We need a flexible vacuum hose with a KF50 connection at each end, to join backing pumps to our process chambers. The pumps shake, and no two frames line up exactly, so the hose has to take up the error and keep the shaking off the chamber. Plan on 3,000 a year. Both ports are bolted to frames. With the centring rings in place they leave 310 mm for the hose, give or take 15 mm. A fitter should be able to push or pull it to length by hand, so under 150 N with the line vented. When a pump is swung out for its monthly service the hose bends up to 40 degrees either way, and it should straighten itself afterwards. On some tools the ports sit side by side, 180 mm between centres and facing the same way, so there it gets bent once into a U and stays like that.

Inside it sees 1e-7 mbar, with normal air pressure outside, and it's never pressurised above atmosphere. The gases are dry: air, nitrogen and argon. We bake at up to 130 °C, and a cold plant room can drop to -10 °C. I want at least 30 l/s of air through it in high vacuum, and a helium leak below 2e-9 mbar l/s on every hose.

The ends must suit ISO 2861 rings and hinged clamps, which customers buy separately. That means a 75 mm face with a 52.2 mm recess, 2.5 mm deep; the ring's lips are 52 mm across and reach 2 mm in. The clamp needs a 3 mm rim with a 15 degree back and nothing over 57 mm across behind it, and it reaches 7 mm behind the seal face. Our heater jacket wraps the body between the clamps and takes up to 70 mm across.

# The design

**What the vacuum and the fitter ask for**

The ends are fixed by KF50. The free choices are the flexible wall, its joints and how much of the 310 mm can flex.

- Flow: a smooth tube passes about 12 D³/(L + 1.33 D) l/s, in centimetres. A 45 mm bore gives just under 30 l/s. A 50 mm bore gives 12 × 125/37.7 = 40 l/s, which leaves something for the drag of a folded wall.
- Vacuum pull: air acts on the mean area of the folds, about 58 mm across. π × 29² × 0.101 = 267 N, drawing the ends together. The bolted ports carry it.
- Movement: 15 mm shorter or longer, 40 degrees repeatedly, and 180 degrees once.

**A wall that bends but does not outgas**

| Option | Result at the brief's limits |
|---|---|
| Reinforced rubber or plastic hose | Gives off gas at 1e-7 mbar, more so at 130 °C |
| Edge-welded metal discs | Very soft, but 42 folds need over 80 ring welds, each a possible leak |
| Ring folds formed from a thin stainless tube | All metal, few welds, stiff enough against collapse: chosen |

An outer braid is left off. It restrains stretching under overpressure, which this line never sees, and does nothing against the inward pull of vacuum.

**Fold height and wall thickness**

The folds are 50 mm inside and 66 mm outside, which fits the 70 mm jacket. There are 42 crests at a 6.71 mm pitch. The tube is 0.15 mm thick and thins to about 0.13 mm at the crests; I take that for the whole wall.

I estimate 2.3 N/mm for the whole hose, still to be tested, so 15 mm takes 35 N. Three changes show why the section is as it is:

- Stiffness rises with the cube of the wall. A 0.25 mm tube would be 4.6 times stiffer, about 10.6 N/mm, and need nearly 160 N.
- Folds half as tall would be about eight times stiffer, and fail the same way.
- Folds 62 mm across would spring back from about 22 mm of movement, but a 40 degree swing with the hose already 15 mm longer or shorter moves the outer folds 15 + 20 = 35 mm. What a fold stands rises with its height squared over its wall, so these stand about 22 × (7.87/5.87)² × 0.135/0.13 = 41 mm.

Thinner is limited by air pressure. Treated as a strip clamped at root and crest, the side wall sees p w²/(2t²) = 0.1 × 7.87²/(2 × 0.13²) = 183 MPa. A 0.10 mm tube would see over 400 MPa before it flexes at all, which leaves much less for the movement. Folds 62 mm across would see only 95 MPa from the air, but flexing stresses them more: at 15 mm of stretch their roots would reach 95 + 259 = 354 MPa, against 183 + 139 = 322 MPa here.

**Bending into a U**

The flexing length, from first root to last, is 282 mm. In a half circle its ends are 2 × 282/π = 179 mm apart, which suits the 180 mm ports. On the inside of that bend about 1.5 mm remains between crests. A 40 degree bend moves the outer folds by 29 × 0.70 = 20 mm in all, so I rate the straight stroke at 20 mm each way too.

**Two lengths, one splice**

The forming shop makes no unguided bellows longer than four bores, here 200 mm. The flexing length is 5.6 bores.

| Option | Result |
|---|---|
| One length with an internal guide | Takes bore and obstructs the U |
| Two lengths on a rigid middle ring | The welds do not flex, but it adds a piece and a second weld, and uses flexing length |
| Two lengths fused lip to lip on a crest | One weld, no added piece, but the weld flexes: chosen |

A crest is estimated to be less stressed than a root: about 140 against 185 MPa at full stroke, to be tested. Each length ends in a lip turned 1 mm inward. The lips stop at 64 mm across, well outside the 50 mm bore, and are fused through their full depth so that no crevice faces the vacuum.

An even number of crests puts none at the middle. One length therefore has 21 crests and the other 22, sharing the spliced one. The same dies form both.

**Holding foil on a solid flange**

Welding the foil to the outer end of the neck would put the weld beside the first fold and leave the lap open to the vacuum. Instead, a plain cuff runs through a 50.8 mm socket in the flange. Its edge is rolled over a 0.3 mm radius onto the recess floor and welded there from the vacuum side.

- The weld is 11 mm from the first flexing root, and the lap is open only to the outside air.
- The rolled edge stands 0.13 mm off the floor, 0.37 mm short of the centring ring's lip.
- The ports take most of the vacuum pull directly; even with all of it on the cuff, a 15 mm stretch brings the load to 302 N. On the cuff's section that is 302/(π × 50.7 × 0.13) = 15 MPa.

The flange is 14.5 mm long, with a 3.1 mm wall round the socket. The first fold starts about 8.5 mm behind the clamp.

**Pieces and how they are made**

| Piece | Count | Material | Process | What it asks of the shape |
|---|---|---|---|---|
| Flange | 2 | Stainless 304 | Turned from hollow bar | Face, recess and socket cut in one chucking; straight neck to grip |
| Short bellows | 1 | Stainless 304 | Seam-welded tube, hydroformed, crests rolled, cuff ironed out | Equal pitch; outside under 1.4 times inside (here 1.32) |
| Long bellows | 1 | Stainless 304 | Same dies, one fold more | Same |

At 6,000 flanges a year, turning needs no forging dies. Castings are out because pores leak. One grade throughout lets the seams be laser welded without filler, and dry air, nitrogen and argon do not attack it. No finished parts are bought for the hose; rings and clamps come with the installation.

**Order of assembly**

1. Form and degrease both lengths, then weld the splice with a laser lance in the bore.
2. Slide on the first flange, roll the cuff tight in its socket, roll its edge over and weld it.
3. Fit the second flange coaxial and parallel with the first, and join it the same way.
4. Inspect, clean, dry, helium test, cap and bag.

**Check against the brief**

One change asked for in this table, the tie for the U, is not in the model below yet. It holds up only the release of hoses for side-by-side ports.

| Target | Verdict |
|---|---|
| KF50 faces and clamp room | Met: 75 mm face, 52.2 × 2.5 mm recess, 3 mm rim, 15 degree back, 57 mm neck |
| 310 mm, ±15 mm | Length met; rated ±20 mm, fatigue life to be tested |
| Ports out of line | Each mm sideways takes 3 × 58/282 = 0.6 mm of stroke, so 8 mm fits beside the 15 mm of length; the buyer has yet to say how far off the frames are |
| Under 150 N by hand | About 35 N estimated; to be tested |
| 40 degrees, springs back | Estimated good at 40 degrees, even with the hose already 15 mm longer or shorter: the outer folds then move 35 mm, and stand about 41 mm. At 45 degrees they move 15 + 29 × 0.79 = 38 mm, too close to call on an estimate. To be tested at all three lengths |
| U between ports 180 mm apart | Fits at 179 mm, but missed as supplied: vacuum draws the bend in unless the installer adds a tie. For these tools the tie must come with the hose and hold it out along the whole bend, against at least 2 × 267 = 534 N; how it bears on the thin folds and leaves room for the heater jacket has to be worked out and tested |
| 1e-7 mbar inside, 1 bar outside | 183 MPa estimated in the side walls from air pressure alone; strength with the movement added, and base pressure, to be tested |
| -10 to 130 °C | Fluoroelastomer seals stand -20 to 150 °C. Not shown for the folds: 304 weakens with heat, and their roots reach 322 MPa at 15 mm of stretch, so their strength at 130 °C must be worked out and tested |
| 30 l/s | 40 l/s as a smooth tube; loss in the folds to be tested |
| Leak below 2e-9 mbar l/s | To be tested on every hose |
| 70 mm jacket | Met: 66 mm; to be checked again with the tie |
| Pump shaking | To be tested |
| 3,000 a year | Suits the chosen processes |

Weak spots, the first two still open:

- The splice flexes, so it is the likeliest place for a fatigue crack. Before release its life must be worked out with the air's load and the weld's softer metal included, then tested; if it falls short, the rigid middle ring replaces it.
- An untied U is drawn in by vacuum until its inner crests touch, so hoses for those tools wait for the tie.
- A free end would be pulled in by about 267/2.3 = 116 mm, nearly six times the rated stroke, so both ports must stay anchored.
- Overpressure would make the hose squirm near 2π × 2.3/282 = 0.05 N/mm², or 0.5 bar, and sooner if it proves softer. It must not be used as a pressure hose.
- The hose cannot take twist. The fitter turns the flange in its clamp before tightening.

design.py (build123d, millimetres) builds the pieces and their assembly, and ends with product, the parts list, where each made piece names the folder of its shop programs. Its other words: bodies: what moves as one, the first standing still; joins: how the copies of a body hold; joints: a tree, each at 0 in the pose drawn; springs: their two ends; order: each copy with the way it comes from, and how far; show: about six seconds of the product at work; stands: false if it is held, hung or bolted down; mounted: what a wall, door or bench holds; flexes: a piece that bends as the hinge; part_of: the larger machine; yearly: how many are made in a year; spec: the ratings, loads, sizes and flows of such a product.

FILE: design.py
"""Flexible stainless vacuum hose with a KF50 flange at each end."""
from math import radians, sqrt, tan

from build123d import *


MATERIAL = "stainless steel 304"
LENGTH = 310  # face to face

# KF50 flange, ISO 2861: takes the centring ring in its recess and the clamp on its back
FLANGE_D = 75
RIM = 3
BACK_ANGLE = 15
RECESS_D = 52.2
RECESS_DEPTH = 2.5
NECK_D = 57
NECK_RADIUS = 0.8
FLANGE_LENGTH = 14.5
EDGE_BREAK = 0.2

# End joint: the cuff lines the socket, and its edge is rolled over onto the recess floor, clear of the centring ring
SOCKET_D = 50.8
LEAD_IN = 0.5
ROLL_RADIUS = 0.3

# Hydroformed bellows, for vacuum up to atmospheric pressure: only overpressure makes it squirm, so it has no guide
CREST_D = 66
BORE_D = 50
CRESTS = 42
FIRST_CREST = 17.5  # from the seal face
FLANK_ANGLE = 6.3  # as the dies leave the side walls
CREST_RADIUS = 1.1
ROOT_RADIUS = 0.6  # on each side of the dies' flat root
SHOULDER = 1  # length and radii of the step from the end root up to the cuff
PLY = 0.15  # of the tube before forming
STROKE = 20  # shorter or longer, at about 2.3 N/mm
FLEX = 45  # degrees each way from which it springs back
BEND = 180  # a U of radius 90, bent once when it is installed and then tied down against the vacuum's pull

# Splice: no unguided length is formed over 4 bores long, so two lengths meet on the crest next to the middle
SHORT_FOLDS = 21
SPLICE_LIP = 1  # turned inward on both lengths, as stock for the weld
LIP_RADIUS = 0.2

BACK_HEIGHT = RIM + (FLANGE_D - NECK_D) / 2 * tan(radians(BACK_ANGLE))
WALL = PLY * sqrt(BORE_D / CREST_D)  # forming thins the crests by an eighth; the whole wall is taken so
PITCH = (LENGTH - 2 * FIRST_CREST) / (CRESTS - 1)
LONG_FOLDS = CRESTS + 1 - SHORT_FOLDS  # half a fold of each length becomes its cuff
BLANK_END = FIRST_CREST - PITCH  # from the seal face, as are the next two
FIRST_ROOT = FIRST_CREST - PITCH / 2
SPLICE = BLANK_END + SHORT_FOLDS * PITCH
AXIS_HEIGHT = FLANGE_D / 2


def make_flange():
    """The seal face lies on z = 0, the neck points up."""
    with BuildPart() as flange:
        with BuildSketch(Plane.XZ) as section:
            Polygon(
                (RECESS_D / 2, 0), (FLANGE_D / 2, 0), (FLANGE_D / 2, RIM),  # seal face and rim
                (NECK_D / 2, BACK_HEIGHT), (NECK_D / 2, FLANGE_LENGTH),  # clamp taper and neck
                (SOCKET_D / 2, FLANGE_LENGTH), (SOCKET_D / 2, RECESS_DEPTH),  # socket
                (RECESS_D / 2, RECESS_DEPTH),  # floor of the recess
                align=None,
            )
            fillet(section.vertices().sort_by_distance((NECK_D / 2, BACK_HEIGHT))[0], NECK_RADIUS)
            fillet(section.vertices().sort_by_distance((SOCKET_D / 2, RECESS_DEPTH))[0], ROLL_RADIUS)
            chamfer(section.vertices().sort_by_distance((SOCKET_D / 2, FLANGE_LENGTH))[0], LEAD_IN)
            chamfer(section.vertices().group_by(Axis.X)[-1], EDGE_BREAK)  # both edges of the rim
            for corner in (RECESS_D / 2, 0), (NECK_D / 2, FLANGE_LENGTH):
                chamfer(section.vertices().sort_by_distance(corner)[0], EDGE_BREAK)
        revolve(axis=Axis.Z)
    return flange.part


def bellows(folds):
    """Ring folds along z from 0, with a cuff and its rolled edge at that end and the splice lip at the other."""
    crest, root, cuff = (CREST_D - WALL) / 2, (BORE_D + WALL) / 2, (SOCKET_D - WALL) / 2  # middle of the wall
    lean = (crest - root) / 2 * tan(radians(FLANK_ANGLE))
    edge, lip = RECESS_DEPTH - BLANK_END - WALL / 2, folds * PITCH - WALL / 2
    # Corners of the section: distance from the axis, height, outside radius
    corners = [(cuff, edge, ROLL_RADIUS + WALL), (cuff, PITCH / 4, SHOULDER), (root, PITCH / 4 + SHOULDER, SHOULDER)]
    for k in range(1, folds + 1):
        rising, falling = (k - 0.25) * PITCH, (k + 0.25) * PITCH  # the side walls of crest k
        corners += [(root, rising - lean, ROOT_RADIUS), (crest, rising + lean, CREST_RADIUS)]
        if k < folds:
            corners += [(crest, falling - lean, CREST_RADIUS), (root, falling + lean, ROOT_RADIUS)]
    corners.append((crest, lip, LIP_RADIUS))
    with BuildPart() as length:
        with BuildSketch(Plane.XZ):
            with BuildLine():
                FilletPolyline((cuff + ROLL_RADIUS + WALL, edge), *[(r, z) for r, z, _ in corners],
                               (CREST_D / 2 - SPLICE_LIP, lip), radius=[outer - WALL / 2 for _, _, outer in corners])
                offset(amount=WALL / 2, side=Side.BOTH)
            make_face()
        revolve(axis=Axis.Z)
    return length.part


def make_short_bellows():
    return bellows(SHORT_FOLDS)


def make_long_bellows():
    return bellows(LONG_FOLDS)


if __name__ == "__main__":
    flange, short_bellows, long_bellows = make_flange(), make_short_bellows(), make_long_bellows()
    assembly = Compound(children=[
        Location((0, 0, AXIS_HEIGHT), (-90, 0, 0)) * flange,  # Flange-1
        Location((0, BLANK_END, AXIS_HEIGHT), (-90, 0, 0)) * short_bellows,  # Short bellows-1
        Location((0, LENGTH - BLANK_END, AXIS_HEIGHT), (90, 0, 0)) * long_bellows,  # Long bellows-1
        Location((0, LENGTH, AXIS_HEIGHT), (90, 0, 0)) * flange,  # Flange-2
    ])

SHORT, LONG = "Short bellows-1", "Long bellows-1"
FORMED = {"material": MATERIAL, "finish": "stainless steel", "flexible": True, "set": True}
FLEXING = {"type": "turn-slide", "axis": [0, 1, 0], "about": [0, 0, 1],
           "range": {"slide": [-STROKE / 2, STROKE / 2], "turn": [-BEND / 2, BEND / 2]}}

product = {
    "name": "KF50 flexible stainless bellows hose",
    "yearly": 3000,
    "pieces": {
        "Flange": {"folder": "flange", "material": MATERIAL, "finish": "stainless steel"},
        "Short bellows": {"folder": "short_bellows", **FORMED},
        "Long bellows": {"folder": "long_bellows", **FORMED},
    },
    "bodies": {"near end": ["Flange-1"], "middle": [SHORT, LONG], "far end": ["Flange-2"]},
    # Three laser welds, on the vacuum side, all round, no filler; every hose is then helium leak tested.
    # First the splice lips are fused through their whole depth, by a lance in the bore. Then each cuff's edge is rolled
    # over and welded to the recess floor; the socket carries the cuff to the first fold, and their lap is open to the air only
    "joins": [[SHORT, LONG, "weld"], [SHORT, "Flange-1", "weld"], [LONG, "Flange-2", "weld"],
              [SHORT, "Flange-1", "stake"], [LONG, "Flange-2", "stake"]],
    # The hose stretches, takes S-bends and bends in an even arc in any plane.
    "joints": [{"name": "near", "on": "near end", "moves": "middle", "flexes": SHORT,
                "at": [0, (FIRST_ROOT + SPLICE) / 2, AXIS_HEIGHT], **FLEXING},
               {"name": "far", "on": "middle", "moves": "far end", "flexes": LONG,
                "at": [0, (SPLICE + LENGTH - FIRST_ROOT) / 2, AXIS_HEIGHT], **FLEXING}],
    "springs": [{"copy": SHORT, "from": ["near end", [0, FIRST_ROOT, AXIS_HEIGHT]],
                 "to": ["middle", [0, SPLICE, AXIS_HEIGHT]]},
                {"copy": LONG, "from": ["middle", [0, SPLICE, AXIS_HEIGHT]],
                 "to": ["far end", [0, LENGTH - FIRST_ROOT, AXIS_HEIGHT]]}],
    "order": [
        {"put": [SHORT]},
        {"put": [LONG], "from": [0, 1, 0], "travel": 20},
        {"put": ["Flange-1"], "from": [0, -1, 0], "travel": 20},
        {"put": ["Flange-2"], "from": [0, 1, 0], "travel": 20},
    ],
    "show": [
        {"move": {"near.slide": -STROKE / 2, "far.slide": -STROKE / 2}, "seconds": 1},
        {"move": {"near.slide": STROKE / 2, "far.slide": STROKE / 2}, "seconds": 1},
        {"move": {"near.slide": 0, "far.slide": 0, "near.turn": -FLEX / 2, "far.turn": -FLEX / 2}, "seconds": 1},
        {"move": {"near.turn": FLEX / 2, "far.turn": FLEX / 2}, "seconds": 1.5},
        {"move": {"far.turn": -FLEX / 2}, "seconds": 1},
        {"move": {"near.turn": 0, "far.turn": 0}, "seconds": 1},
    ],
    "stands": False,
    "mounted": ["Flange-1", "Flange-2"],  # each is clamped to an anchored port, which bears the vacuum's pull
    "part_of": "vacuum line",
    "spec": {
        "size": [FLANGE_D, LENGTH, FLANGE_D],
        "grams": 400,
        "mates": [["Flange-1", "KF50 flange", [0, 0, AXIS_HEIGHT], [0, -1, 0]],
                  ["Flange-2", "KF50 flange", [0, LENGTH, AXIS_HEIGHT], [0, 1, 0]]],
        "vacuum": ["Flange-1", SHORT, LONG, "Flange-2"],
        "wetted": ["Flange-1", SHORT, LONG, "Flange-2"],
        "meets": ["air", "N2", "Ar"],
        "mbar": 1e-7, "bake_c": 150, "range_c": [-20, 150],
        "bar": 1,  # of the air outside, against vacuum inside
        "loads": [{"in": SHORT, "bar": -1}, {"in": LONG, "bar": -1},
                  {"on": "Flange-2", "newtons": 267, "way": [0, -1, 0]}],
        "flows": [{"of": "air", "bar": 1, "bore": 50,  # absolute, when the line is vented
                   "in": [0, RIM, AXIS_HEIGHT], "out": [0, LENGTH - RIM, AXIS_HEIGHT]}],
    },
}
